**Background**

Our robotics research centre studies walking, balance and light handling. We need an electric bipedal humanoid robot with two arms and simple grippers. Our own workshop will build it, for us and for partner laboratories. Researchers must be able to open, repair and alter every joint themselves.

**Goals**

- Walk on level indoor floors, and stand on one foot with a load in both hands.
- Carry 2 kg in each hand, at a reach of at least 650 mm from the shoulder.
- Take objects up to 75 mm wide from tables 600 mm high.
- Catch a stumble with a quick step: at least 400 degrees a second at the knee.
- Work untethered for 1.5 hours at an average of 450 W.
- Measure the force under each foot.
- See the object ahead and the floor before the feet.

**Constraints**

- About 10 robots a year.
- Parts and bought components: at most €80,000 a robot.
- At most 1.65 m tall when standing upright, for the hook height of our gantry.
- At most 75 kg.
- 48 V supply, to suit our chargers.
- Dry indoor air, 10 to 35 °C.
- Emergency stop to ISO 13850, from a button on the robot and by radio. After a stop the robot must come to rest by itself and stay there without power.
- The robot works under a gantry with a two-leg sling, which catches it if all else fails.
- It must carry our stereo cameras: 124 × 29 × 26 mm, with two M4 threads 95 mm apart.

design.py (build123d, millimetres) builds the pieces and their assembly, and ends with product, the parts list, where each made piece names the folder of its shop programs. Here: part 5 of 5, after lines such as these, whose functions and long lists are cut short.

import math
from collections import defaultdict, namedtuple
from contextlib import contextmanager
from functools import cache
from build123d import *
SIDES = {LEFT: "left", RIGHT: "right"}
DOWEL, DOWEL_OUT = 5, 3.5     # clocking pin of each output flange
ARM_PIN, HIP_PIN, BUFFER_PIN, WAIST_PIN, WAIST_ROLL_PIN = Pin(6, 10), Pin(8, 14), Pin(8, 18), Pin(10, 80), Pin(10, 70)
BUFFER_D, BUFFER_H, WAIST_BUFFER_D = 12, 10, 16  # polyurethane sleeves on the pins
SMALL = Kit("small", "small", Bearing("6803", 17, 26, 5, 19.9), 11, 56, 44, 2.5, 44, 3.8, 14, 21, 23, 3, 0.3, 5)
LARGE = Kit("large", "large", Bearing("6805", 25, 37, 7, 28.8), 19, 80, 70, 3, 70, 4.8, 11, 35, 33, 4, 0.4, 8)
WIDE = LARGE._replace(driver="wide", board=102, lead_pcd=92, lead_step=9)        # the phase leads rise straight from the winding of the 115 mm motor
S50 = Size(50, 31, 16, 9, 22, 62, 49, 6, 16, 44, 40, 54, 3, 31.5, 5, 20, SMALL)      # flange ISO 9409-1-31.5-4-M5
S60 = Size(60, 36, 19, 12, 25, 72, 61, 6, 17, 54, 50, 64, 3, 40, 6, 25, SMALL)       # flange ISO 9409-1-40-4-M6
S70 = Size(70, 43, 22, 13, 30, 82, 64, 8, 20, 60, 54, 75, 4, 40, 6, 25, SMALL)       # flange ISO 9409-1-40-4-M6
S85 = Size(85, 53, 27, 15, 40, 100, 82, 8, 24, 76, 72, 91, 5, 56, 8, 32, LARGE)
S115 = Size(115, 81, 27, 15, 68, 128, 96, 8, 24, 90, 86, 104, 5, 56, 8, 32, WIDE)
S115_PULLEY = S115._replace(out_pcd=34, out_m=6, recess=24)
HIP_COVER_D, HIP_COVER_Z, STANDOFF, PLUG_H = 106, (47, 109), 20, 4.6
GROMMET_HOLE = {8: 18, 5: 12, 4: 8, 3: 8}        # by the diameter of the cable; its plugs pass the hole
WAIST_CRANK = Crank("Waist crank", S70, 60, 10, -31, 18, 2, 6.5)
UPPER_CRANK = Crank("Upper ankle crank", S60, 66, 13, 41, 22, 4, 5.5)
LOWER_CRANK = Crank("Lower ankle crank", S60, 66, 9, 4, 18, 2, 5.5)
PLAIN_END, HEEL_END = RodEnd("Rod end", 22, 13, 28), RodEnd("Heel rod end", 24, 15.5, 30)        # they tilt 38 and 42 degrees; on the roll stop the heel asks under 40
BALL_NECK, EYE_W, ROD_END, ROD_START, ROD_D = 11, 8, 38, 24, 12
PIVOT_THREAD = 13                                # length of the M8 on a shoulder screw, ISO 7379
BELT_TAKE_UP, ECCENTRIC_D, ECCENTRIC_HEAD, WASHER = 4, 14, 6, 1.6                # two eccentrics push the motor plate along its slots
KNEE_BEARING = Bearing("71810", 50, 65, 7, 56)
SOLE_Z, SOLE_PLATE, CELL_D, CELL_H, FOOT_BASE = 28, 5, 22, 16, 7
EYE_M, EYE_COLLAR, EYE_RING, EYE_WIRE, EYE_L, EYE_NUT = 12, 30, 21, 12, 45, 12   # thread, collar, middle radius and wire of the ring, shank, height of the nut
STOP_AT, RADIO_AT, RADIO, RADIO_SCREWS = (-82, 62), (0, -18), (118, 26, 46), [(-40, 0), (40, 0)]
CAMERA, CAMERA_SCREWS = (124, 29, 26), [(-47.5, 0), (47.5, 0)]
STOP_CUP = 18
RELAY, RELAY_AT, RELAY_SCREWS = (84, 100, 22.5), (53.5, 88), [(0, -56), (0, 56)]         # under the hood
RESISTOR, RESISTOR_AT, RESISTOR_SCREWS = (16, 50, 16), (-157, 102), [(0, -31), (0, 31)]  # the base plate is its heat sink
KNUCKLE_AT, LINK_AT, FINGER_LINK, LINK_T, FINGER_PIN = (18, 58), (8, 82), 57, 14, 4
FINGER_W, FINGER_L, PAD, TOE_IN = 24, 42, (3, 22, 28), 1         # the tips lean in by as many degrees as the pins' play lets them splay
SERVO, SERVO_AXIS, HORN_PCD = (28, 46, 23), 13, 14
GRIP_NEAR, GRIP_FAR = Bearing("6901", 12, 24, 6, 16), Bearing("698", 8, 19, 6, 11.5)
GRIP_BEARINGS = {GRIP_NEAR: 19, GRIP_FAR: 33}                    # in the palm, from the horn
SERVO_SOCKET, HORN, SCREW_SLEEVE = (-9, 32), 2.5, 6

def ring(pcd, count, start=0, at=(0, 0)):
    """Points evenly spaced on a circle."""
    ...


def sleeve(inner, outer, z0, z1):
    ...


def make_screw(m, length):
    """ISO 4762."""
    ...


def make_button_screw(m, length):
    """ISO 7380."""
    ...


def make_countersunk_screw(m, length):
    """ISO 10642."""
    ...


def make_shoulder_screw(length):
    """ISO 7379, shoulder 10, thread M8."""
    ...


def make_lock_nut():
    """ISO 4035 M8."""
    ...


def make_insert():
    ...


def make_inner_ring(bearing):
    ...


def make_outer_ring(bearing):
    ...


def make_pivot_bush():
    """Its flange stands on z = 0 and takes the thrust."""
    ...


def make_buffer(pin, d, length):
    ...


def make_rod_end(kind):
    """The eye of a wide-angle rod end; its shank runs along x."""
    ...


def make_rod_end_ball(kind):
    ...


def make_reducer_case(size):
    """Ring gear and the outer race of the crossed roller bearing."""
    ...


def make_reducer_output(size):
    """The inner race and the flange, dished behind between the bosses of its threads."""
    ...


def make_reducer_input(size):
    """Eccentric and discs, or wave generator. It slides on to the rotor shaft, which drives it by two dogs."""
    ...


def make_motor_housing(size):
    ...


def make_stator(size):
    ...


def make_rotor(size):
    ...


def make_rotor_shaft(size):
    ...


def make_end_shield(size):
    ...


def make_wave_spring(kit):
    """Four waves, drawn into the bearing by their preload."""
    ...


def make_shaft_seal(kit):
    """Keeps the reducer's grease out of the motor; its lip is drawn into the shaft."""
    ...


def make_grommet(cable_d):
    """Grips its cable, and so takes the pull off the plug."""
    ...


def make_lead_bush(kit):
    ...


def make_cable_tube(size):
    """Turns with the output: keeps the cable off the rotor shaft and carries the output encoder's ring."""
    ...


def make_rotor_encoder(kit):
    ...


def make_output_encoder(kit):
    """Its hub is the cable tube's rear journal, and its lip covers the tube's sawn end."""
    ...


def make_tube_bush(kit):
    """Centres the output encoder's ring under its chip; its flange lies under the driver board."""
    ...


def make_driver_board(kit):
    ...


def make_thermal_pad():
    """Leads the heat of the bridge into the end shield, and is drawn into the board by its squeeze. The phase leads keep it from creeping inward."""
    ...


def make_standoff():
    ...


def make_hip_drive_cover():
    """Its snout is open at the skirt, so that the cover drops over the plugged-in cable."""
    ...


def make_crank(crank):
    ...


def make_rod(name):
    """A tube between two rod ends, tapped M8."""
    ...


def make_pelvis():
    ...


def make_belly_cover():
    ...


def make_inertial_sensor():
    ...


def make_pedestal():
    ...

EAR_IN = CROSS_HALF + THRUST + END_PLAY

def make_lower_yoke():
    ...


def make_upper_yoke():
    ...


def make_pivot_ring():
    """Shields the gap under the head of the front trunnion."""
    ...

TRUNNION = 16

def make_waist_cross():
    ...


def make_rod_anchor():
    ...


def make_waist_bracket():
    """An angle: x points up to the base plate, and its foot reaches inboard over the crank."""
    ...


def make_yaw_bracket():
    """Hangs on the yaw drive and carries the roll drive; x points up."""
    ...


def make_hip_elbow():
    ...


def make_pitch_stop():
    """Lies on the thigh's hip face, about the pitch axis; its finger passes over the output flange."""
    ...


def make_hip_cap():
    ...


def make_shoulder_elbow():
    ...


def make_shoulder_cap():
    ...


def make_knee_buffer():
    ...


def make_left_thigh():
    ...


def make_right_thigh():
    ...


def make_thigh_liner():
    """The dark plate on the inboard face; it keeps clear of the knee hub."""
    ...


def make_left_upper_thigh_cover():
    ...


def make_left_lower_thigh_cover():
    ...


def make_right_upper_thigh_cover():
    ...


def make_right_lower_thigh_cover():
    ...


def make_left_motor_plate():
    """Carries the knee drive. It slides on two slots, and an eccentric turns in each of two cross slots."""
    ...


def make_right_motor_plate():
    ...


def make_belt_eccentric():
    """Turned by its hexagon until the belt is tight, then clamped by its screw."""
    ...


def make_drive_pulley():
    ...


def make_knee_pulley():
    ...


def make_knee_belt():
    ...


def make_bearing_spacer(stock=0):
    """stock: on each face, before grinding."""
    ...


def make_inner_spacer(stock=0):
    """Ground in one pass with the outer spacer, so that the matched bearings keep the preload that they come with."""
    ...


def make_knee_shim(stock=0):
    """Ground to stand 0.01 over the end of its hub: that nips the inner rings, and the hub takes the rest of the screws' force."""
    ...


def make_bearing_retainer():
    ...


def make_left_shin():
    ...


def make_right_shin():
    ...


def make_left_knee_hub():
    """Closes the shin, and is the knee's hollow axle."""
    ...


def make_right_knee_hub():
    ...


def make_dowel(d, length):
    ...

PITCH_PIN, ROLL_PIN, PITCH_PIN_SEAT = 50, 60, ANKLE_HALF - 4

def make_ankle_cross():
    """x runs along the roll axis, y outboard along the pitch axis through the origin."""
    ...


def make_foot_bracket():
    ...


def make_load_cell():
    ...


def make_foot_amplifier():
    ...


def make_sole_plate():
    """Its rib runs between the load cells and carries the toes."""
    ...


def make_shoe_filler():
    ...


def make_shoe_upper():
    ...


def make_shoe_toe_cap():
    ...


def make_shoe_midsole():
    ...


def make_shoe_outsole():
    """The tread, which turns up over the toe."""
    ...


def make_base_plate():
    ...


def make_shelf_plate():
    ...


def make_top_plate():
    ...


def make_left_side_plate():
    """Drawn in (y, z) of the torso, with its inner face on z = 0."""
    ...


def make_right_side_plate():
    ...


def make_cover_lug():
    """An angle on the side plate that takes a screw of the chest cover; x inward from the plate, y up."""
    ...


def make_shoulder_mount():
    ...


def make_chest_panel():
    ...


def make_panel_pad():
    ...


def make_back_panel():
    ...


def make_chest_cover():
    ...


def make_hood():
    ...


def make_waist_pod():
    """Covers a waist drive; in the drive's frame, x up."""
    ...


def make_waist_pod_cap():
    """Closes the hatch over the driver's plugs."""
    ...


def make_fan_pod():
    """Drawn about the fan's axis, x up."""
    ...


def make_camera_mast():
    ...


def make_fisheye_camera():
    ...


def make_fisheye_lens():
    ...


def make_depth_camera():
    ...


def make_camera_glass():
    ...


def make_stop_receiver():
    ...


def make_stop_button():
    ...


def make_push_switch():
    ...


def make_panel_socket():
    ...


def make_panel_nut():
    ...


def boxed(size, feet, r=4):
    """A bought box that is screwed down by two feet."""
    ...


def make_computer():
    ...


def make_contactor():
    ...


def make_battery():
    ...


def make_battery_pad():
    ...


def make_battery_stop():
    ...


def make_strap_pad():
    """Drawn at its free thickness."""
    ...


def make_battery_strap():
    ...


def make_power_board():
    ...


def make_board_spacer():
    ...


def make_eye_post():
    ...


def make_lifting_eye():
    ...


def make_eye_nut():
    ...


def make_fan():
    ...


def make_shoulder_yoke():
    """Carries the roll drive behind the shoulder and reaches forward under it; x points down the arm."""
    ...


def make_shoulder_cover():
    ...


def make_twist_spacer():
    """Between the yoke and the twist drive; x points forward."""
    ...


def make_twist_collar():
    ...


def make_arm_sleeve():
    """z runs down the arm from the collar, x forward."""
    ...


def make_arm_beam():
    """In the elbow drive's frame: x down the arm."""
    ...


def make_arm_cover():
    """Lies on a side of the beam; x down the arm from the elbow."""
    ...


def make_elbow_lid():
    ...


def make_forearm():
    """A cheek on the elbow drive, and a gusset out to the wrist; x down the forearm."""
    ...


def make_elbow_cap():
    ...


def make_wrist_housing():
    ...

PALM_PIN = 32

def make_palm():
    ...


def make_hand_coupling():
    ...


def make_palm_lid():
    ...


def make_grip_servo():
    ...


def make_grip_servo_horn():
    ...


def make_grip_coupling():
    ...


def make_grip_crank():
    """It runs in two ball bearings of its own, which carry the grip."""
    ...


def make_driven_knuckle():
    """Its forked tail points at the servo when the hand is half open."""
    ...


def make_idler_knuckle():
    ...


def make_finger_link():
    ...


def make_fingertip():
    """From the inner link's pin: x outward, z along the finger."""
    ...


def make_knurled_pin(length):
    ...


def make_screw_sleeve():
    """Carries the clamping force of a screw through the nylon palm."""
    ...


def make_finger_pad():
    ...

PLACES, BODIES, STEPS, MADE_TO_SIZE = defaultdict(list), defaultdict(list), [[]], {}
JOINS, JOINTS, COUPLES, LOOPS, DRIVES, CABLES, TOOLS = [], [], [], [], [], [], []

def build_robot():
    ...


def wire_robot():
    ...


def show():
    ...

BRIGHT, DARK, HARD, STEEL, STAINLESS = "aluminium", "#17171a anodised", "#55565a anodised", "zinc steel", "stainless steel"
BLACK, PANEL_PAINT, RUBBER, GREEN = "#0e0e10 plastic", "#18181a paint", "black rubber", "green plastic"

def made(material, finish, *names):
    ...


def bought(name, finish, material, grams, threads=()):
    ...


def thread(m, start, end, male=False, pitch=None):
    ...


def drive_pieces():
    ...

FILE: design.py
def all_pieces():
    pieces = drive_pieces() | MADE_TO_SIZE
    pieces |= made("aluminium 6061-T6", BRIGHT, "Pelvis", "Left thigh", "Right thigh", "Camera mast", "Shoulder elbow",
                   "Twist collar", "Arm sleeve", "Arm beam", "Forearm", "Fingertip")
    pieces |= made("PA12", BLACK, "Belly cover", "Waist pod", "Waist pod cap", "Hip drive cover", "Left upper thigh cover", "Left lower thigh cover",
                   "Right upper thigh cover", "Right lower thigh cover", "Shoe filler", "Chest cover", "Hood", "Fan pod", "Shoulder cover",
                   "Arm cover", "Palm", "Palm lid")
    pieces |= made("aluminium 7075-T6", BRIGHT, "Rod anchor", "Pedestal", "Lower yoke", "Upper yoke", "Waist cross", "Waist bracket", "Waist crank",
                   "Yaw bracket", "Hip elbow", "Pitch stop", "Left motor plate", "Right motor plate", "Ankle cross", "Foot bracket", "Sole plate", "Shoulder yoke")
    pieces |= made("stainless steel 303", STAINLESS, "Waist rod")
    pieces |= made("aluminium 5052-H32", DARK, "Hip cap", "Thigh liner", "Elbow cap")
    pieces |= made("aluminium 7075-T6", HARD, "Drive pulley", "Knee pulley", "Belt eccentric")
    pieces |= made("stainless steel 304", STAINLESS, "Bearing retainer")
    pieces |= made("aluminium 7075-T6", DARK, "Left shin", "Right shin", "Left knee hub", "Right knee hub", "Upper ankle crank", "Lower ankle crank",
                   "Driven knuckle", "Idler knuckle", "Finger link")
    pieces |= made("aluminium 6061-T6", HARD, "Long ankle rod", "Short ankle rod")
    pieces |= made("rubber EPDM", RUBBER, "Battery pad", "Panel pad")
    pieces |= made("aluminium 6061-T6", DARK, "Base plate", "Shelf plate", "Top plate", "Left side plate", "Right side plate", "Cover lug",
                   "Shoulder mount", "Eye post", "Twist spacer", "Wrist housing", "Hand coupling")
    pieces |= made("aluminium 5052-H32", PANEL_PAINT, "Chest panel", "Back panel")
    pieces |= made("aluminium 5052-H32", BRIGHT, "Battery strap", "Shoulder cap", "Elbow lid", "Pivot ring")
    pieces |= made("FR4", GREEN, "Power board")
    pieces |= made("alloy steel 42CrMo4", STEEL, "Grip crank", "Grip coupling")
    pieces |= made("alloy steel 42CrMo4", "steel", "Bearing spacer", "Inner spacer", "Knee shim")
    pieces |= made("rubber NBR", RUBBER, "Finger pad")
    for kind, eye, ball in ((PLAIN_END, 26, 39), (HEEL_END, 27, 52)):
        name = f"wide-angle rod end, ball {kind.ball}, bore 8, M8, with a cone spacer"
        pieces |= {kind.name: bought(name, STAINLESS, "steel", eye, [thread(8, (kind.eye / 2 + 2, 0, 0), (ROD_END, 0, 0), True)]), f"{kind.name} ball": bought(name, "chrome", "steel", ball)}
    servo, shoe = "bus servo actuator 48 V, 1.5 N m rated, 3 N m peak", "running shoe, size 44"
    knee, fisheye = "angular contact ball bearing 71810, 50 x 65 x 7, of a pair matched back to back", "fisheye USB camera 5 V 1 W, M16 stem"
    pieces |= {f"Shoulder screw {n}": bought(f"shoulder screw ISO 7379 10x{n}, hardened and ground", STAINLESS, "steel", 14 + 0.6 * n, [thread(8, (0, 0, -n), (0, 0, -n - PIVOT_THREAD), True)])
               for n in (TRUNNION, PITCH_PIN, ROLL_PIN)}
    pieces |= {f"Grommet {d}": bought(f"split strain relief grommet, cable {d}, hole {hole}", RUBBER, "rubber EPDM", hole ** 2 / 170) for d, hole in GROMMET_HOLE.items()}
    pieces |= {f"Bearing {bearing.name} {part} ring": {"bought": f"BEARING {bearing.name}"} for bearing in (SMALL.bearing, LARGE.bearing, *GRIP_BEARINGS) for part in ("inner", "outer")}
    pieces |= {f"Stop pin {d}x{length}": {"bought": f"ISO2338 {d}x{length}"} for d, length in (ARM_PIN, HIP_PIN, BUFFER_PIN, WAIST_PIN)}
    for which, finish in (("Depth", BRIGHT), ("Floor", DARK)):
        name = f"stereo {which.lower()} camera 124 x 29 x 26, USB 5 V 3.5 W"
        pieces |= {f"{which} camera": bought(name, finish, "aluminium", 100, [thread(4, (x, y, 0), (x, y, 8)) for x, y in CAMERA_SCREWS]),
                   f"{which} camera glass": bought(name, "#050508 plastic", "glass", 14)}
    return pieces | {
        "Insert M3": {"bought": "INSERT M3x4"},
        "Lock nut": {"bought": "ISO4035 M8"},
        "Washer": {"bought": "ISO7089 M6"},
        "Knee dowel": {"bought": f"ISO2338 {DOWEL}x20"},
        "Stop pin 10x70": bought("dowel pin ISO 8734 10x70, hardened and ground", "steel", "steel", 43),
        "Palm pin": bought(f"pin {FINGER_PIN} x {PALM_PIN}, knurled at one end", STAINLESS, "steel", 3.2),
        "Finger pin": bought(f"pin {FINGER_PIN} x {FINGER_W}, knurled at one end", STAINLESS, "steel", 2.4),
        "Bearing 71810 inner ring": bought(knee, STAINLESS, "steel", 22),
        "Bearing 71810 outer ring": bought(knee, STAINLESS, "steel", 29),
        "Pivot bush": bought("flanged plain bush 10 x 12 x 9, steel-backed bronze with PTFE", "bronze", "bronze", 3.5),
        "Stop buffer": bought("polyurethane buffer sleeve 8 x 12 x 10, 95 Shore A", RUBBER, "polyurethane rubber", 0.8),
        "Knee buffer": bought("polyurethane buffer block 12 x 20 x 32, 95 Shore A", RUBBER, "polyurethane rubber", 9),
        "Waist buffer": bought("polyurethane buffer sleeve 10 x 16 x 58, 95 Shore A", RUBBER, "polyurethane rubber", 8.5),
        "Knee belt": bought("toothed belt 640-8M-21, polyurethane with carbon cord, 3 kN working pull", RUBBER, "rubber", 65),
        "Load cell": bought("strain gauge load cell 2.5 kN, M5 both ends", STAINLESS, "steel", 30, [thread(5, (0, 0, 0), (0, 0, CELL_H))]),
        "Foot amplifier": bought("four-channel strain gauge amplifier with CAN, 48 V 0.5 W", BLACK, "aluminium", 9),
        "Shoe upper": bought(f"{shoe}: mesh upper", "#8d8f92 fabric", "fabric", 85),
        "Shoe toe cap": bought(f"{shoe}: toe cap", "#3a393d plastic", "TPU", 10),
        "Shoe midsole": bought(f"{shoe}: midsole", "#eeeeea plastic", "foam", 130),
        "Shoe outsole": bought(f"{shoe}: outsole", "#c3c957 plastic", "rubber", 85),
        "Inertial sensor": bought("inertial measurement unit 5 V 0.5 W", "#c8641e paint", "aluminium", 25),
        "Battery": bought("lithium-ion battery pack 48 V 20 Ah, 52 cells 21700 in a case 240 x 140 x 92, with protection board, switch input, thermistor and keyed plugs", "#27405e plastic", "ABS", 4500),
        "Motion computer": bought("real-time computer 12 V 25 W", DARK, "aluminium", 420),
        "Vision computer": bought("vision computer 12 V 40 W", DARK, "aluminium", 480),
        "Contactor": bought("DC contactor 100 A with a mirror contact, coil 12 V 2 W", "grey plastic", "PBT-GF30", 140),
        "Safety relay": bought("safety relay 12 V 2 W, two channels, cross-fault detection, monitored reset, feedback loop, three safety contacts 60 V 6 A with an off-delay of 1.5 s", "yellow plastic", "PA6", 150),
        "Brake resistor": bought("aluminium-housed brake resistor 4.7 ohm, size 50, 2500 J in 5 s, with a thermal switch that opens at 100 C", "brass", "aluminium", 40),
        "Fan": bought("fan 60 x 25, 12 V 2 W", BLACK, "PBT-GF30", 60),
        "Battery stop": bought(f"screw-on rubber bumper {STOP_CUP} x 9 with a steel washer, for M5", RUBBER, "rubber EPDM", 2.5),
        "Strap pad": bought("self-adhesive foam pad 20 x 20 x 3", RUBBER, "foam", 0.2),
        "Standoff": bought("hexagon standoff M3 x 20, male and female", STEEL, "steel", 4, [thread(3, (0, 0, 0), (0, 0, -8), True), thread(3, (0, 0, STANDOFF), (0, 0, STANDOFF - 8))]),
        "Screw sleeve": bought("knurled compression limiter for M4, 6 x 5", "brass", "brass", 0.5),
        "Board spacer": bought("spacer 3.2 x 6 x 8", "white plastic", "PA6", 0.2),
        "Lifting eye": bought("swivel lifting eye bolt M12x45, 300 kg in any direction", "blackened steel", "steel", 200, [thread(EYE_M, (0, 0, -2), (0, 0, -EYE_L), True, 1.75)]),
        "Eye nut": bought("self-locking nut M12, 19 across flats", STEEL, "steel", 18, [thread(EYE_M, (0, 0, 0), (0, 0, EYE_NUT), pitch=1.75)]),
        "Stop button": bought("emergency stop button 22 mm, two opening contacts, with shroud", BLACK, "PA6", 70, [thread(22, (0, 0, 0), (0, 0, -12), True, 1)]),
        "Main switch": bought("latching push switch 22 mm, 60 V 1 A", STAINLESS, "aluminium", 25, [thread(22, (0, 0, 0), (0, 0, -12), True, 1)]),
        "Charge socket": bought("keyed charging socket 22 mm, 60 V 5 A", BLACK, "PA6", 15, [thread(22, (0, 0, 0), (0, 0, -12), True, 1)]),
        "Reset button": bought("momentary push button 22 mm, 60 V 1 A", STAINLESS, "aluminium", 20, [thread(22, (0, 0, 0), (0, 0, -12), True, 1)]),
        "Data socket": bought("Ethernet panel socket 22 mm", BLACK, "PA6", 15, [thread(22, (0, 0, 0), (0, 0, -12), True, 1)]),
        "Panel nut": bought("panel nut M22x1", BLACK, "PA6", 2, [thread(22, (0, 0, 0), (0, 0, 5), pitch=1)]),
        "Stop receiver": bought("radio stop receiver 12 V 1 W, two opening contacts", "#4f9fdc plastic", "ABS", 130, [thread(4, (x, y, 0), (x, y, 10)) for x, y in RADIO_SCREWS]),
        "Fisheye camera": bought(fisheye, BRIGHT, "aluminium", 50, [thread(16, (0, 0, 0), (0, 0, -10), True, 1)]),
        "Fisheye lens": bought(fisheye, "#05080c plastic", "glass", 35),
        "Grip servo": bought(servo, BLACK, "aluminium", 75),
        "Grip servo horn": bought(servo, BRIGHT, "aluminium", 4, [thread(2, (x, y, HORN), (x, y, 0.1)) for x, y in ring(HORN_PCD, 4, 45)]),
    }


def copies(piece, part):
    return [place * part for place in PLACES[piece]]


if __name__ == "__main__":
    build_robot()
    wire_robot()
    assembly = Compound(children=[
        *copies("Pelvis", make_pelvis()),  # Pelvis
        *copies("Grommet 3", make_grommet(3)),  # Grommet 3
        *copies("Inertial sensor", make_inertial_sensor()),  # Inertial sensor
        *copies("Belly cover", make_belly_cover()),  # Belly cover
        *copies("Rod anchor", make_rod_anchor()),  # Rod anchor
        *copies("Pedestal", make_pedestal()),  # Pedestal
        *copies("Lower yoke", make_lower_yoke()),  # Lower yoke
        *copies("Waist buffer", make_buffer(WAIST_PIN, WAIST_BUFFER_D, 2 * EAR_IN)),  # Waist buffer
        *copies("Stop pin 10x80", make_dowel(*WAIST_PIN)),  # Stop pin 10x80
        *copies("Waist cross", make_waist_cross()),  # Waist cross
        *copies("Pivot bush", make_pivot_bush()),  # Pivot bush
        *copies("Shoulder screw 16", make_shoulder_screw(16)),  # Shoulder screw 16
        *copies("Upper yoke", make_upper_yoke()),  # Upper yoke
        *copies("Stop pin 10x70", make_dowel(*WAIST_ROLL_PIN)),  # Stop pin 10x70
        *copies("Pivot ring", make_pivot_ring()),  # Pivot ring
        *copies("Motor housing 85", make_motor_housing(S85)),  # Motor housing 85
        *copies("Bearing 6805 inner ring", make_inner_ring(LARGE.bearing)),  # Bearing 6805 inner ring
        *copies("Bearing 6805 outer ring", make_outer_ring(LARGE.bearing)),  # Bearing 6805 outer ring
        *copies("Stator 85", make_stator(S85)),  # Stator 85
        *copies("Rotor shaft 85", make_rotor_shaft(S85)),  # Rotor shaft 85
        *copies("Rotor 85", make_rotor(S85)),  # Rotor 85
        *copies("End shield 85", make_end_shield(S85)),  # End shield 85
        *copies("Lead bush large", make_lead_bush(LARGE)),  # Lead bush large
        *copies("Wave spring large", make_wave_spring(LARGE)),  # Wave spring large
        *copies("Standoff", make_standoff()),  # Standoff
        *copies("Shaft seal large", make_shaft_seal(LARGE)),  # Shaft seal large
        *copies("Yaw reducer case", make_reducer_case(S85)),  # Yaw reducer case
        *copies("Yaw reducer output", make_reducer_output(S85)),  # Yaw reducer output
        *copies("Yaw reducer input", make_reducer_input(S85)),  # Yaw reducer input
        *copies("Cable tube 85", make_cable_tube(S85)),  # Cable tube 85
        *copies("Rotor encoder ring large", make_rotor_encoder(LARGE)),  # Rotor encoder ring large
        *copies("Output encoder ring large", make_output_encoder(LARGE)),  # Output encoder ring large
        *copies("Driver board large", make_driver_board(LARGE)),  # Driver board large
        *copies("Tube bush large", make_tube_bush(LARGE)),  # Tube bush large
        *copies("Hip drive cover", make_hip_drive_cover()),  # Hip drive cover
        *copies("Grommet 8", make_grommet(8)),  # Grommet 8
        *copies("Yaw bracket", make_yaw_bracket()),  # Yaw bracket
        *copies("Stop pin 8x18", make_dowel(*BUFFER_PIN)),  # Stop pin 8x18
        *copies("Stop buffer", make_buffer(BUFFER_PIN, BUFFER_D, BUFFER_H)),  # Stop buffer
        *copies("Stop pin 8x14", make_dowel(*HIP_PIN)),  # Stop pin 8x14
        *copies("Roll reducer case", make_reducer_case(S85)),  # Roll reducer case
        *copies("Roll reducer output", make_reducer_output(S85)),  # Roll reducer output
        *copies("Roll reducer input", make_reducer_input(S85)),  # Roll reducer input
        *copies("Left thigh", make_left_thigh()),  # Left thigh
        *copies("Thigh liner", make_thigh_liner()),  # Thigh liner
        *copies("Bearing 71810 inner ring", make_inner_ring(KNEE_BEARING)),  # Bearing 71810 inner ring
        *copies("Bearing 71810 outer ring", make_outer_ring(KNEE_BEARING)),  # Bearing 71810 outer ring
        *copies("Bearing spacer", make_bearing_spacer()),  # Bearing spacer
        *copies("Inner spacer", make_inner_spacer()),  # Inner spacer
        *copies("Bearing retainer", make_bearing_retainer()),  # Bearing retainer
        *copies("Left shin", make_left_shin()),  # Left shin
        *copies("Motor housing 60", make_motor_housing(S60)),  # Motor housing 60
        *copies("Bearing 6803 inner ring", make_inner_ring(SMALL.bearing)),  # Bearing 6803 inner ring
        *copies("Bearing 6803 outer ring", make_outer_ring(SMALL.bearing)),  # Bearing 6803 outer ring
        *copies("Stator 60", make_stator(S60)),  # Stator 60
        *copies("Rotor shaft 60", make_rotor_shaft(S60)),  # Rotor shaft 60
        *copies("Rotor 60", make_rotor(S60)),  # Rotor 60
        *copies("End shield 60", make_end_shield(S60)),  # End shield 60
        *copies("Lead bush small", make_lead_bush(SMALL)),  # Lead bush small
        *copies("Wave spring small", make_wave_spring(SMALL)),  # Wave spring small
        *copies("Shaft seal small", make_shaft_seal(SMALL)),  # Shaft seal small
        *copies("Ankle reducer case", make_reducer_case(S60)),  # Ankle reducer case
        *copies("Ankle reducer output", make_reducer_output(S60)),  # Ankle reducer output
        *copies("Ankle reducer input", make_reducer_input(S60)),  # Ankle reducer input
        *copies("Cable tube 60", make_cable_tube(S60)),  # Cable tube 60
        *copies("Rotor encoder ring small", make_rotor_encoder(SMALL)),  # Rotor encoder ring small
        *copies("Output encoder ring small", make_output_encoder(SMALL)),  # Output encoder ring small
        *copies("Thermal pad", make_thermal_pad()),  # Thermal pad
        *copies("Driver board small", make_driver_board(SMALL)),  # Driver board small
        *copies("Tube bush small", make_tube_bush(SMALL)),  # Tube bush small
        *copies("Upper ankle crank", make_crank(UPPER_CRANK)),  # Upper ankle crank
        *copies("Lower ankle crank", make_crank(LOWER_CRANK)),  # Lower ankle crank
        *copies("Left knee hub", make_left_knee_hub()),  # Left knee hub
        *copies("Knee dowel", make_dowel(DOWEL, 20)),  # Knee dowel
        *copies("Knee shim", make_knee_shim()),  # Knee shim
        *copies("Knee buffer", make_knee_buffer()),  # Knee buffer
        *copies("Ankle cross", make_ankle_cross()),  # Ankle cross
        *copies("Shoulder screw 50", make_shoulder_screw(50)),  # Shoulder screw 50
        *copies("Sole plate", make_sole_plate()),  # Sole plate
        *copies("Load cell", make_load_cell()),  # Load cell
        *copies("Foot amplifier", make_foot_amplifier()),  # Foot amplifier
        *copies("Foot bracket", make_foot_bracket()),  # Foot bracket
        *copies("Shoe filler", make_shoe_filler()),  # Shoe filler
        *copies("Shoe midsole", make_shoe_midsole()),  # Shoe midsole
        *copies("Shoe outsole", make_shoe_outsole()),  # Shoe outsole
        *copies("Shoe upper", make_shoe_upper()),  # Shoe upper
        *copies("Shoe toe cap", make_shoe_toe_cap()),  # Shoe toe cap
        *copies("Shoulder screw 60", make_shoulder_screw(60)),  # Shoulder screw 60
        *copies("Short ankle rod", make_rod("Short ankle rod")),  # Short ankle rod
        *copies("Rod end", make_rod_end(PLAIN_END)),  # Rod end
        *copies("Rod end ball", make_rod_end_ball(PLAIN_END)),  # Rod end ball
        *copies("Heel rod end", make_rod_end(HEEL_END)),  # Heel rod end
        *copies("Heel rod end ball", make_rod_end_ball(HEEL_END)),  # Heel rod end ball
        *copies("Lock nut", make_lock_nut()),  # Lock nut
        *copies("Long ankle rod", make_rod("Long ankle rod")),  # Long ankle rod
        *copies("Knee pulley", make_knee_pulley()),  # Knee pulley
        *copies("Left motor plate", make_left_motor_plate()),  # Left motor plate
        *copies("Motor housing 115", make_motor_housing(S115)),  # Motor housing 115
        *copies("Stator 115", make_stator(S115)),  # Stator 115
        *copies("Rotor shaft 115", make_rotor_shaft(S115)),  # Rotor shaft 115
        *copies("Rotor 115", make_rotor(S115)),  # Rotor 115
        *copies("End shield 115", make_end_shield(S115)),  # End shield 115
        *copies("Knee reducer case", make_reducer_case(S115_PULLEY)),  # Knee reducer case
        *copies("Knee reducer output", make_reducer_output(S115_PULLEY)),  # Knee reducer output
        *copies("Knee reducer input", make_reducer_input(S115_PULLEY)),  # Knee reducer input
        *copies("Cable tube 115", make_cable_tube(S115)),  # Cable tube 115
        *copies("Driver board wide", make_driver_board(WIDE)),  # Driver board wide
        *copies("Drive pulley", make_drive_pulley()),  # Drive pulley
        *copies("Knee belt", make_knee_belt()),  # Knee belt
        *copies("Belt eccentric", make_belt_eccentric()),  # Belt eccentric
        *copies("Washer", sleeve(6.4, 12, 0, WASHER)),  # Washer
        *copies("Pitch reducer case", make_reducer_case(S115)),  # Pitch reducer case
        *copies("Pitch reducer output", make_reducer_output(S115)),  # Pitch reducer output
        *copies("Pitch reducer input", make_reducer_input(S115)),  # Pitch reducer input
        *copies("Left upper thigh cover", make_left_upper_thigh_cover()),  # Left upper thigh cover
        *copies("Left lower thigh cover", make_left_lower_thigh_cover()),  # Left lower thigh cover
        *copies("Hip elbow", make_hip_elbow()),  # Hip elbow
        *copies("Pitch stop", make_pitch_stop()),  # Pitch stop
        *copies("Hip cap", make_hip_cap()),  # Hip cap
        *copies("Right thigh", make_right_thigh()),  # Right thigh
        *copies("Right shin", make_right_shin()),  # Right shin
        *copies("Right knee hub", make_right_knee_hub()),  # Right knee hub
        *copies("Right motor plate", make_right_motor_plate()),  # Right motor plate
        *copies("Right upper thigh cover", make_right_upper_thigh_cover()),  # Right upper thigh cover
        *copies("Right lower thigh cover", make_right_lower_thigh_cover()),  # Right lower thigh cover
        *copies("Base plate", make_base_plate()),  # Base plate
        *copies("Grommet 4", make_grommet(4)),  # Grommet 4
        *copies("Grommet 5", make_grommet(5)),  # Grommet 5
        *copies("Waist bracket", make_waist_bracket()),  # Waist bracket
        *copies("Motor housing 70", make_motor_housing(S70)),  # Motor housing 70
        *copies("Stator 70", make_stator(S70)),  # Stator 70
        *copies("Rotor shaft 70", make_rotor_shaft(S70)),  # Rotor shaft 70
        *copies("Rotor 70", make_rotor(S70)),  # Rotor 70
        *copies("End shield 70", make_end_shield(S70)),  # End shield 70
        *copies("Waist reducer case", make_reducer_case(S70)),  # Waist reducer case
        *copies("Waist reducer output", make_reducer_output(S70)),  # Waist reducer output
        *copies("Waist reducer input", make_reducer_input(S70)),  # Waist reducer input
        *copies("Cable tube 70", make_cable_tube(S70)),  # Cable tube 70
        *copies("Waist crank", make_crank(WAIST_CRANK)),  # Waist crank
        *copies("Waist rod", make_rod("Waist rod")),  # Waist rod
        *copies("Waist pod", make_waist_pod()),  # Waist pod
        *copies("Insert M3", make_insert()),  # Insert M3
        *copies("Waist pod cap", make_waist_pod_cap()),  # Waist pod cap
        *copies("Brake resistor", boxed(RESISTOR, RESISTOR_SCREWS, 2)),  # Brake resistor
        *copies("Battery pad", make_battery_pad()),  # Battery pad
        *copies("Battery", make_battery()),  # Battery
        *copies("Battery stop", make_battery_stop()),  # Battery stop
        *copies("Battery strap", make_battery_strap()),  # Battery strap
        *copies("Strap pad", make_strap_pad()),  # Strap pad
        *copies("Left side plate", make_left_side_plate()),  # Left side plate
        *copies("Right side plate", make_right_side_plate()),  # Right side plate
        *copies("Shelf plate", make_shelf_plate()),  # Shelf plate
        *copies("Motion computer", make_computer()),  # Motion computer
        *copies("Vision computer", make_computer()),  # Vision computer
        *copies("Contactor", make_contactor()),  # Contactor
        *copies("Board spacer", make_board_spacer()),  # Board spacer
        *copies("Power board", make_power_board()),  # Power board
        *copies("Top plate", make_top_plate()),  # Top plate
        *copies("Cover lug", make_cover_lug()),  # Cover lug
        *copies("Shoulder mount", make_shoulder_mount()),  # Shoulder mount
        *copies("Stop pin 6x10", make_dowel(*ARM_PIN)),  # Stop pin 6x10
        *copies("Shoulder reducer case", make_reducer_case(S60)),  # Shoulder reducer case
        *copies("Shoulder reducer output", make_reducer_output(S60)),  # Shoulder reducer output
        *copies("Shoulder reducer input", make_reducer_input(S60)),  # Shoulder reducer input
        *copies("Fan", make_fan()),  # Fan
        *copies("Fan pod", make_fan_pod()),  # Fan pod
        *copies("Shoulder yoke", make_shoulder_yoke()),  # Shoulder yoke
        *copies("Twist spacer", make_twist_spacer()),  # Twist spacer
        *copies("Twist collar", make_twist_collar()),  # Twist collar
        *copies("Motor housing 50", make_motor_housing(S50)),  # Motor housing 50
        *copies("Stator 50", make_stator(S50)),  # Stator 50
        *copies("Rotor shaft 50", make_rotor_shaft(S50)),  # Rotor shaft 50
        *copies("Rotor 50", make_rotor(S50)),  # Rotor 50
        *copies("End shield 50", make_end_shield(S50)),  # End shield 50
        *copies("Arm reducer case", make_reducer_case(S50)),  # Arm reducer case
        *copies("Arm reducer output", make_reducer_output(S50)),  # Arm reducer output
        *copies("Arm reducer input", make_reducer_input(S50)),  # Arm reducer input
        *copies("Cable tube 50", make_cable_tube(S50)),  # Cable tube 50
        *copies("Shoulder cover", make_shoulder_cover()),  # Shoulder cover
        *copies("Shoulder elbow", make_shoulder_elbow()),  # Shoulder elbow
        *copies("Arm beam", make_arm_beam()),  # Arm beam
        *copies("Arm sleeve", make_arm_sleeve()),  # Arm sleeve
        *copies("Elbow lid", make_elbow_lid()),  # Elbow lid
        *copies("Arm cover", make_arm_cover()),  # Arm cover
        *copies("Forearm", make_forearm()),  # Forearm
        *copies("Elbow cap", make_elbow_cap()),  # Elbow cap
        *copies("Wrist housing", make_wrist_housing()),  # Wrist housing
        *copies("Wrist reducer case", make_reducer_case(S50)),  # Wrist reducer case
        *copies("Wrist reducer output", make_reducer_output(S50)),  # Wrist reducer output
        *copies("Wrist reducer input", make_reducer_input(S50)),  # Wrist reducer input
        *copies("Hand coupling", make_hand_coupling()),  # Hand coupling
        *copies("Palm", make_palm()),  # Palm
        *copies("Screw sleeve", make_screw_sleeve()),  # Screw sleeve
        *copies("Driven knuckle", make_driven_knuckle()),  # Driven knuckle
        *copies("Finger link", make_finger_link()),  # Finger link
        *copies("Palm pin", make_knurled_pin(PALM_PIN)),  # Palm pin
        *copies("Fingertip", make_fingertip()),  # Fingertip
        *copies("Finger pin", make_knurled_pin(FINGER_W)),  # Finger pin
        *copies("Finger pad", make_finger_pad()),  # Finger pad
        *copies("Idler knuckle", make_idler_knuckle()),  # Idler knuckle
        *copies("Grip servo", make_grip_servo()),  # Grip servo
        *copies("Grip servo horn", make_grip_servo_horn()),  # Grip servo horn
        *copies("Grip crank", make_grip_crank()),  # Grip crank
        *copies("Grip coupling", make_grip_coupling()),  # Grip coupling
        *copies("Bearing 6901 inner ring", make_inner_ring(GRIP_NEAR)),  # Bearing 6901 inner ring
        *copies("Bearing 6901 outer ring", make_outer_ring(GRIP_NEAR)),  # Bearing 6901 outer ring
        *copies("Bearing 698 inner ring", make_inner_ring(GRIP_FAR)),  # Bearing 698 inner ring
        *copies("Bearing 698 outer ring", make_outer_ring(GRIP_FAR)),  # Bearing 698 outer ring
        *copies("Palm lid", make_palm_lid()),  # Palm lid
        *copies("Shoulder cap", make_shoulder_cap()),  # Shoulder cap
        *copies("Safety relay", boxed(RELAY, RELAY_SCREWS, 2)),  # Safety relay
        *copies("Hood", make_hood()),  # Hood
        *copies("Stop button", make_stop_button()),  # Stop button
        *copies("Panel nut", make_panel_nut()),  # Panel nut
        *copies("Stop receiver", make_stop_receiver()),  # Stop receiver
        *copies("Eye post", make_eye_post()),  # Eye post
        *copies("Lifting eye", make_lifting_eye()),  # Lifting eye
        *copies("Eye nut", make_eye_nut()),  # Eye nut
        *copies("Chest panel", make_chest_panel()),  # Chest panel
        *copies("Panel pad", make_panel_pad()),  # Panel pad
        *copies("Chest cover", make_chest_cover()),  # Chest cover
        *copies("Camera mast", make_camera_mast()),  # Camera mast
        *copies("Fisheye camera", make_fisheye_camera()),  # Fisheye camera
        *copies("Fisheye lens", make_fisheye_lens()),  # Fisheye lens
        *copies("Depth camera", make_depth_camera()),  # Depth camera
        *copies("Depth camera glass", make_camera_glass()),  # Depth camera glass
        *copies("Floor camera", make_depth_camera()),  # Floor camera
        *copies("Floor camera glass", make_camera_glass()),  # Floor camera glass
        *copies("Back panel", make_back_panel()),  # Back panel
        *copies("Main switch", make_push_switch()),  # Main switch
        *copies("Charge socket", make_panel_socket()),  # Charge socket
        *copies("Reset button", make_push_switch()),  # Reset button
        *copies("Data socket", make_panel_socket()),  # Data socket
        *copies("Button screw M3x5", make_button_screw(3, 5)),  # Button screw M3x5
        *copies("Button screw M3x6", make_button_screw(3, 6)),  # Button screw M3x6
        *copies("Button screw M3x8", make_button_screw(3, 8)),  # Button screw M3x8
        *copies("Button screw M4x8", make_button_screw(4, 8)),  # Button screw M4x8
        *copies("Button screw M4x12", make_button_screw(4, 12)),  # Button screw M4x12
        *copies("Button screw M4x14", make_button_screw(4, 14)),  # Button screw M4x14
        *copies("Button screw M4x30", make_button_screw(4, 30)),  # Button screw M4x30
        *copies("Button screw M5x14", make_button_screw(5, 14)),  # Button screw M5x14
        *copies("Button screw M5x40", make_button_screw(5, 40)),  # Button screw M5x40
        *copies("Button screw M6x14", make_button_screw(6, 14)),  # Button screw M6x14
        *copies("Button screw M6x16", make_button_screw(6, 16)),  # Button screw M6x16
        *copies("Button screw M8x35", make_button_screw(8, 35)),  # Button screw M8x35
        *copies("Button screw M8x40", make_button_screw(8, 40)),  # Button screw M8x40
        *copies("Countersunk screw M5x12", make_countersunk_screw(5, 12)),  # Countersunk screw M5x12
        *copies("Screw M2x4", make_screw(2, 4)),  # Screw M2x4
        *copies("Screw M2.5x6", make_screw(2.5, 6)),  # Screw M2.5x6
        *copies("Screw M2.5x8", make_screw(2.5, 8)),  # Screw M2.5x8
        *copies("Screw M3x6", make_screw(3, 6)),  # Screw M3x6
        *copies("Screw M3x8", make_screw(3, 8)),  # Screw M3x8
        *copies("Screw M3x12", make_screw(3, 12)),  # Screw M3x12
        *copies("Screw M3x16", make_screw(3, 16)),  # Screw M3x16
        *copies("Screw M3x25", make_screw(3, 25)),  # Screw M3x25
        *copies("Screw M4x8", make_screw(4, 8)),  # Screw M4x8
        *copies("Screw M4x10", make_screw(4, 10)),  # Screw M4x10
        *copies("Screw M4x30", make_screw(4, 30)),  # Screw M4x30
        *copies("Screw M5x10", make_screw(5, 10)),  # Screw M5x10
        *copies("Screw M5x14", make_screw(5, 14)),  # Screw M5x14
        *copies("Screw M5x35", make_screw(5, 35)),  # Screw M5x35
        *copies("Screw M5x65", make_screw(5, 65)),  # Screw M5x65
        *copies("Screw M6x16", make_screw(6, 16)),  # Screw M6x16
        *copies("Screw M6x20", make_screw(6, 20)),  # Screw M6x20
        *copies("Screw M6x25", make_screw(6, 25)),  # Screw M6x25
        *copies("Screw M6x60", make_screw(6, 60)),  # Screw M6x60
        *copies("Screw M8x20", make_screw(8, 20)),  # Screw M8x20
        *copies("Screw M8x25", make_screw(8, 25)),  # Screw M8x25
    ])

    product = {
        "name": "Headless biped humanoid robot",
        "yearly": 10,
        "pieces": all_pieces(),
        "bodies": dict(BODIES),
        "joins": JOINS,
        "joints": JOINTS,
        "loops": LOOPS,
        "couples": COUPLES,
        "drives": DRIVES,
        "tools": TOOLS,
        "balances": True,
        # Each knee pulley is screwed to its hub, the three dowel holes are reamed through both, and the two stay a pair.
        "tolerances": {"together": [["Knee pulley", f"{who.title()} knee hub"] for who in SIDES.values()]},
        # The main switch turns the pack on and off through its protection board, which also takes the charge socket.
        # 48 V pack rail, 40 A (60 A for seconds): battery, the only male XT60, main fuse, then two contactors in series on screw lugs.
        #   The first charges the drive rail through a fuse, the third contact of the safety relay and 10 ohm; the second closes when that rail has reached 88 % of the pack.
        # 48 V drive rail: a fuse and a socket for each leg (30 A, XT60), arm (10 A) and waist drive (10 A).
        #   From 57.8 V down to 57.0 V (a full pack has 54.6) a chopper puts the brake resistor across it, 700 W in pulses, through a 5 A fuse that blows if it stays on.
        #   The motion computer keeps each limb's draw under its fuse.
        # Two 12 V rails of 5 A from converters on the power board: the vision computer; the motion computer, fans, stop circuit and contactor coils.
        # 5 V, 0.9 A a port, from the computers' USB: the three cameras (vision computer) and the inertial sensor (motion computer).
        # Ethernet joins the two computers, and the vision computer to the data socket.
        # Each motor has its own driver board (large and wide 12 A a phase and 34 A peak, small 5 A and 16 A), three phase leads, and two encoder rings that are read by chips under that board.
        # 48 V and a CAN FD pair run from board to board through the hollow drives, and each limb has a bus of its own:
        #   leg, two single cores of 4 mm2 on XT60 and the pair beside them: hip yaw, hip roll, hip pitch, knee; from the knee's board a lead with a 10 A fuse to each ankle drive;
        #   arm, 2 x 0.34 mm2 a pole, as to the ankles: shoulder pitch, shoulder roll, arm twist, elbow, wrist;  waist: one cable to each drive;
        #   a 1 A fuse on the last board feeds the foot amplifier with its four load cells, or the grip servo.
        # Power and bus have separate plugs, which pass the cable tubes one after the other.
        # Stop button and stop receiver each open both channels of the safety relay. The brake resistor's thermal switch lies in its first channel.
        #   The relay tells the motion computer at once, which folds ankles, knees, hips and waist forward on to their stops: a squat that its own weight holds.
        #   1.5 s later it drops both contactors and the precharge, each by a contact of its own. They close again only on the reset button, and if both mirror contacts had closed.
        #   If the supply is lost before that, the sinking legs' motors feed their drivers, which brake them through their windings.
        "cables": CABLES,
        "order": STEPS[0],
        "show": show(),
        "spec": {"grams": 66000, "size": [None, None, 1470], "volts": 48, "watts": 450, "run_hours": 1.5},
    }
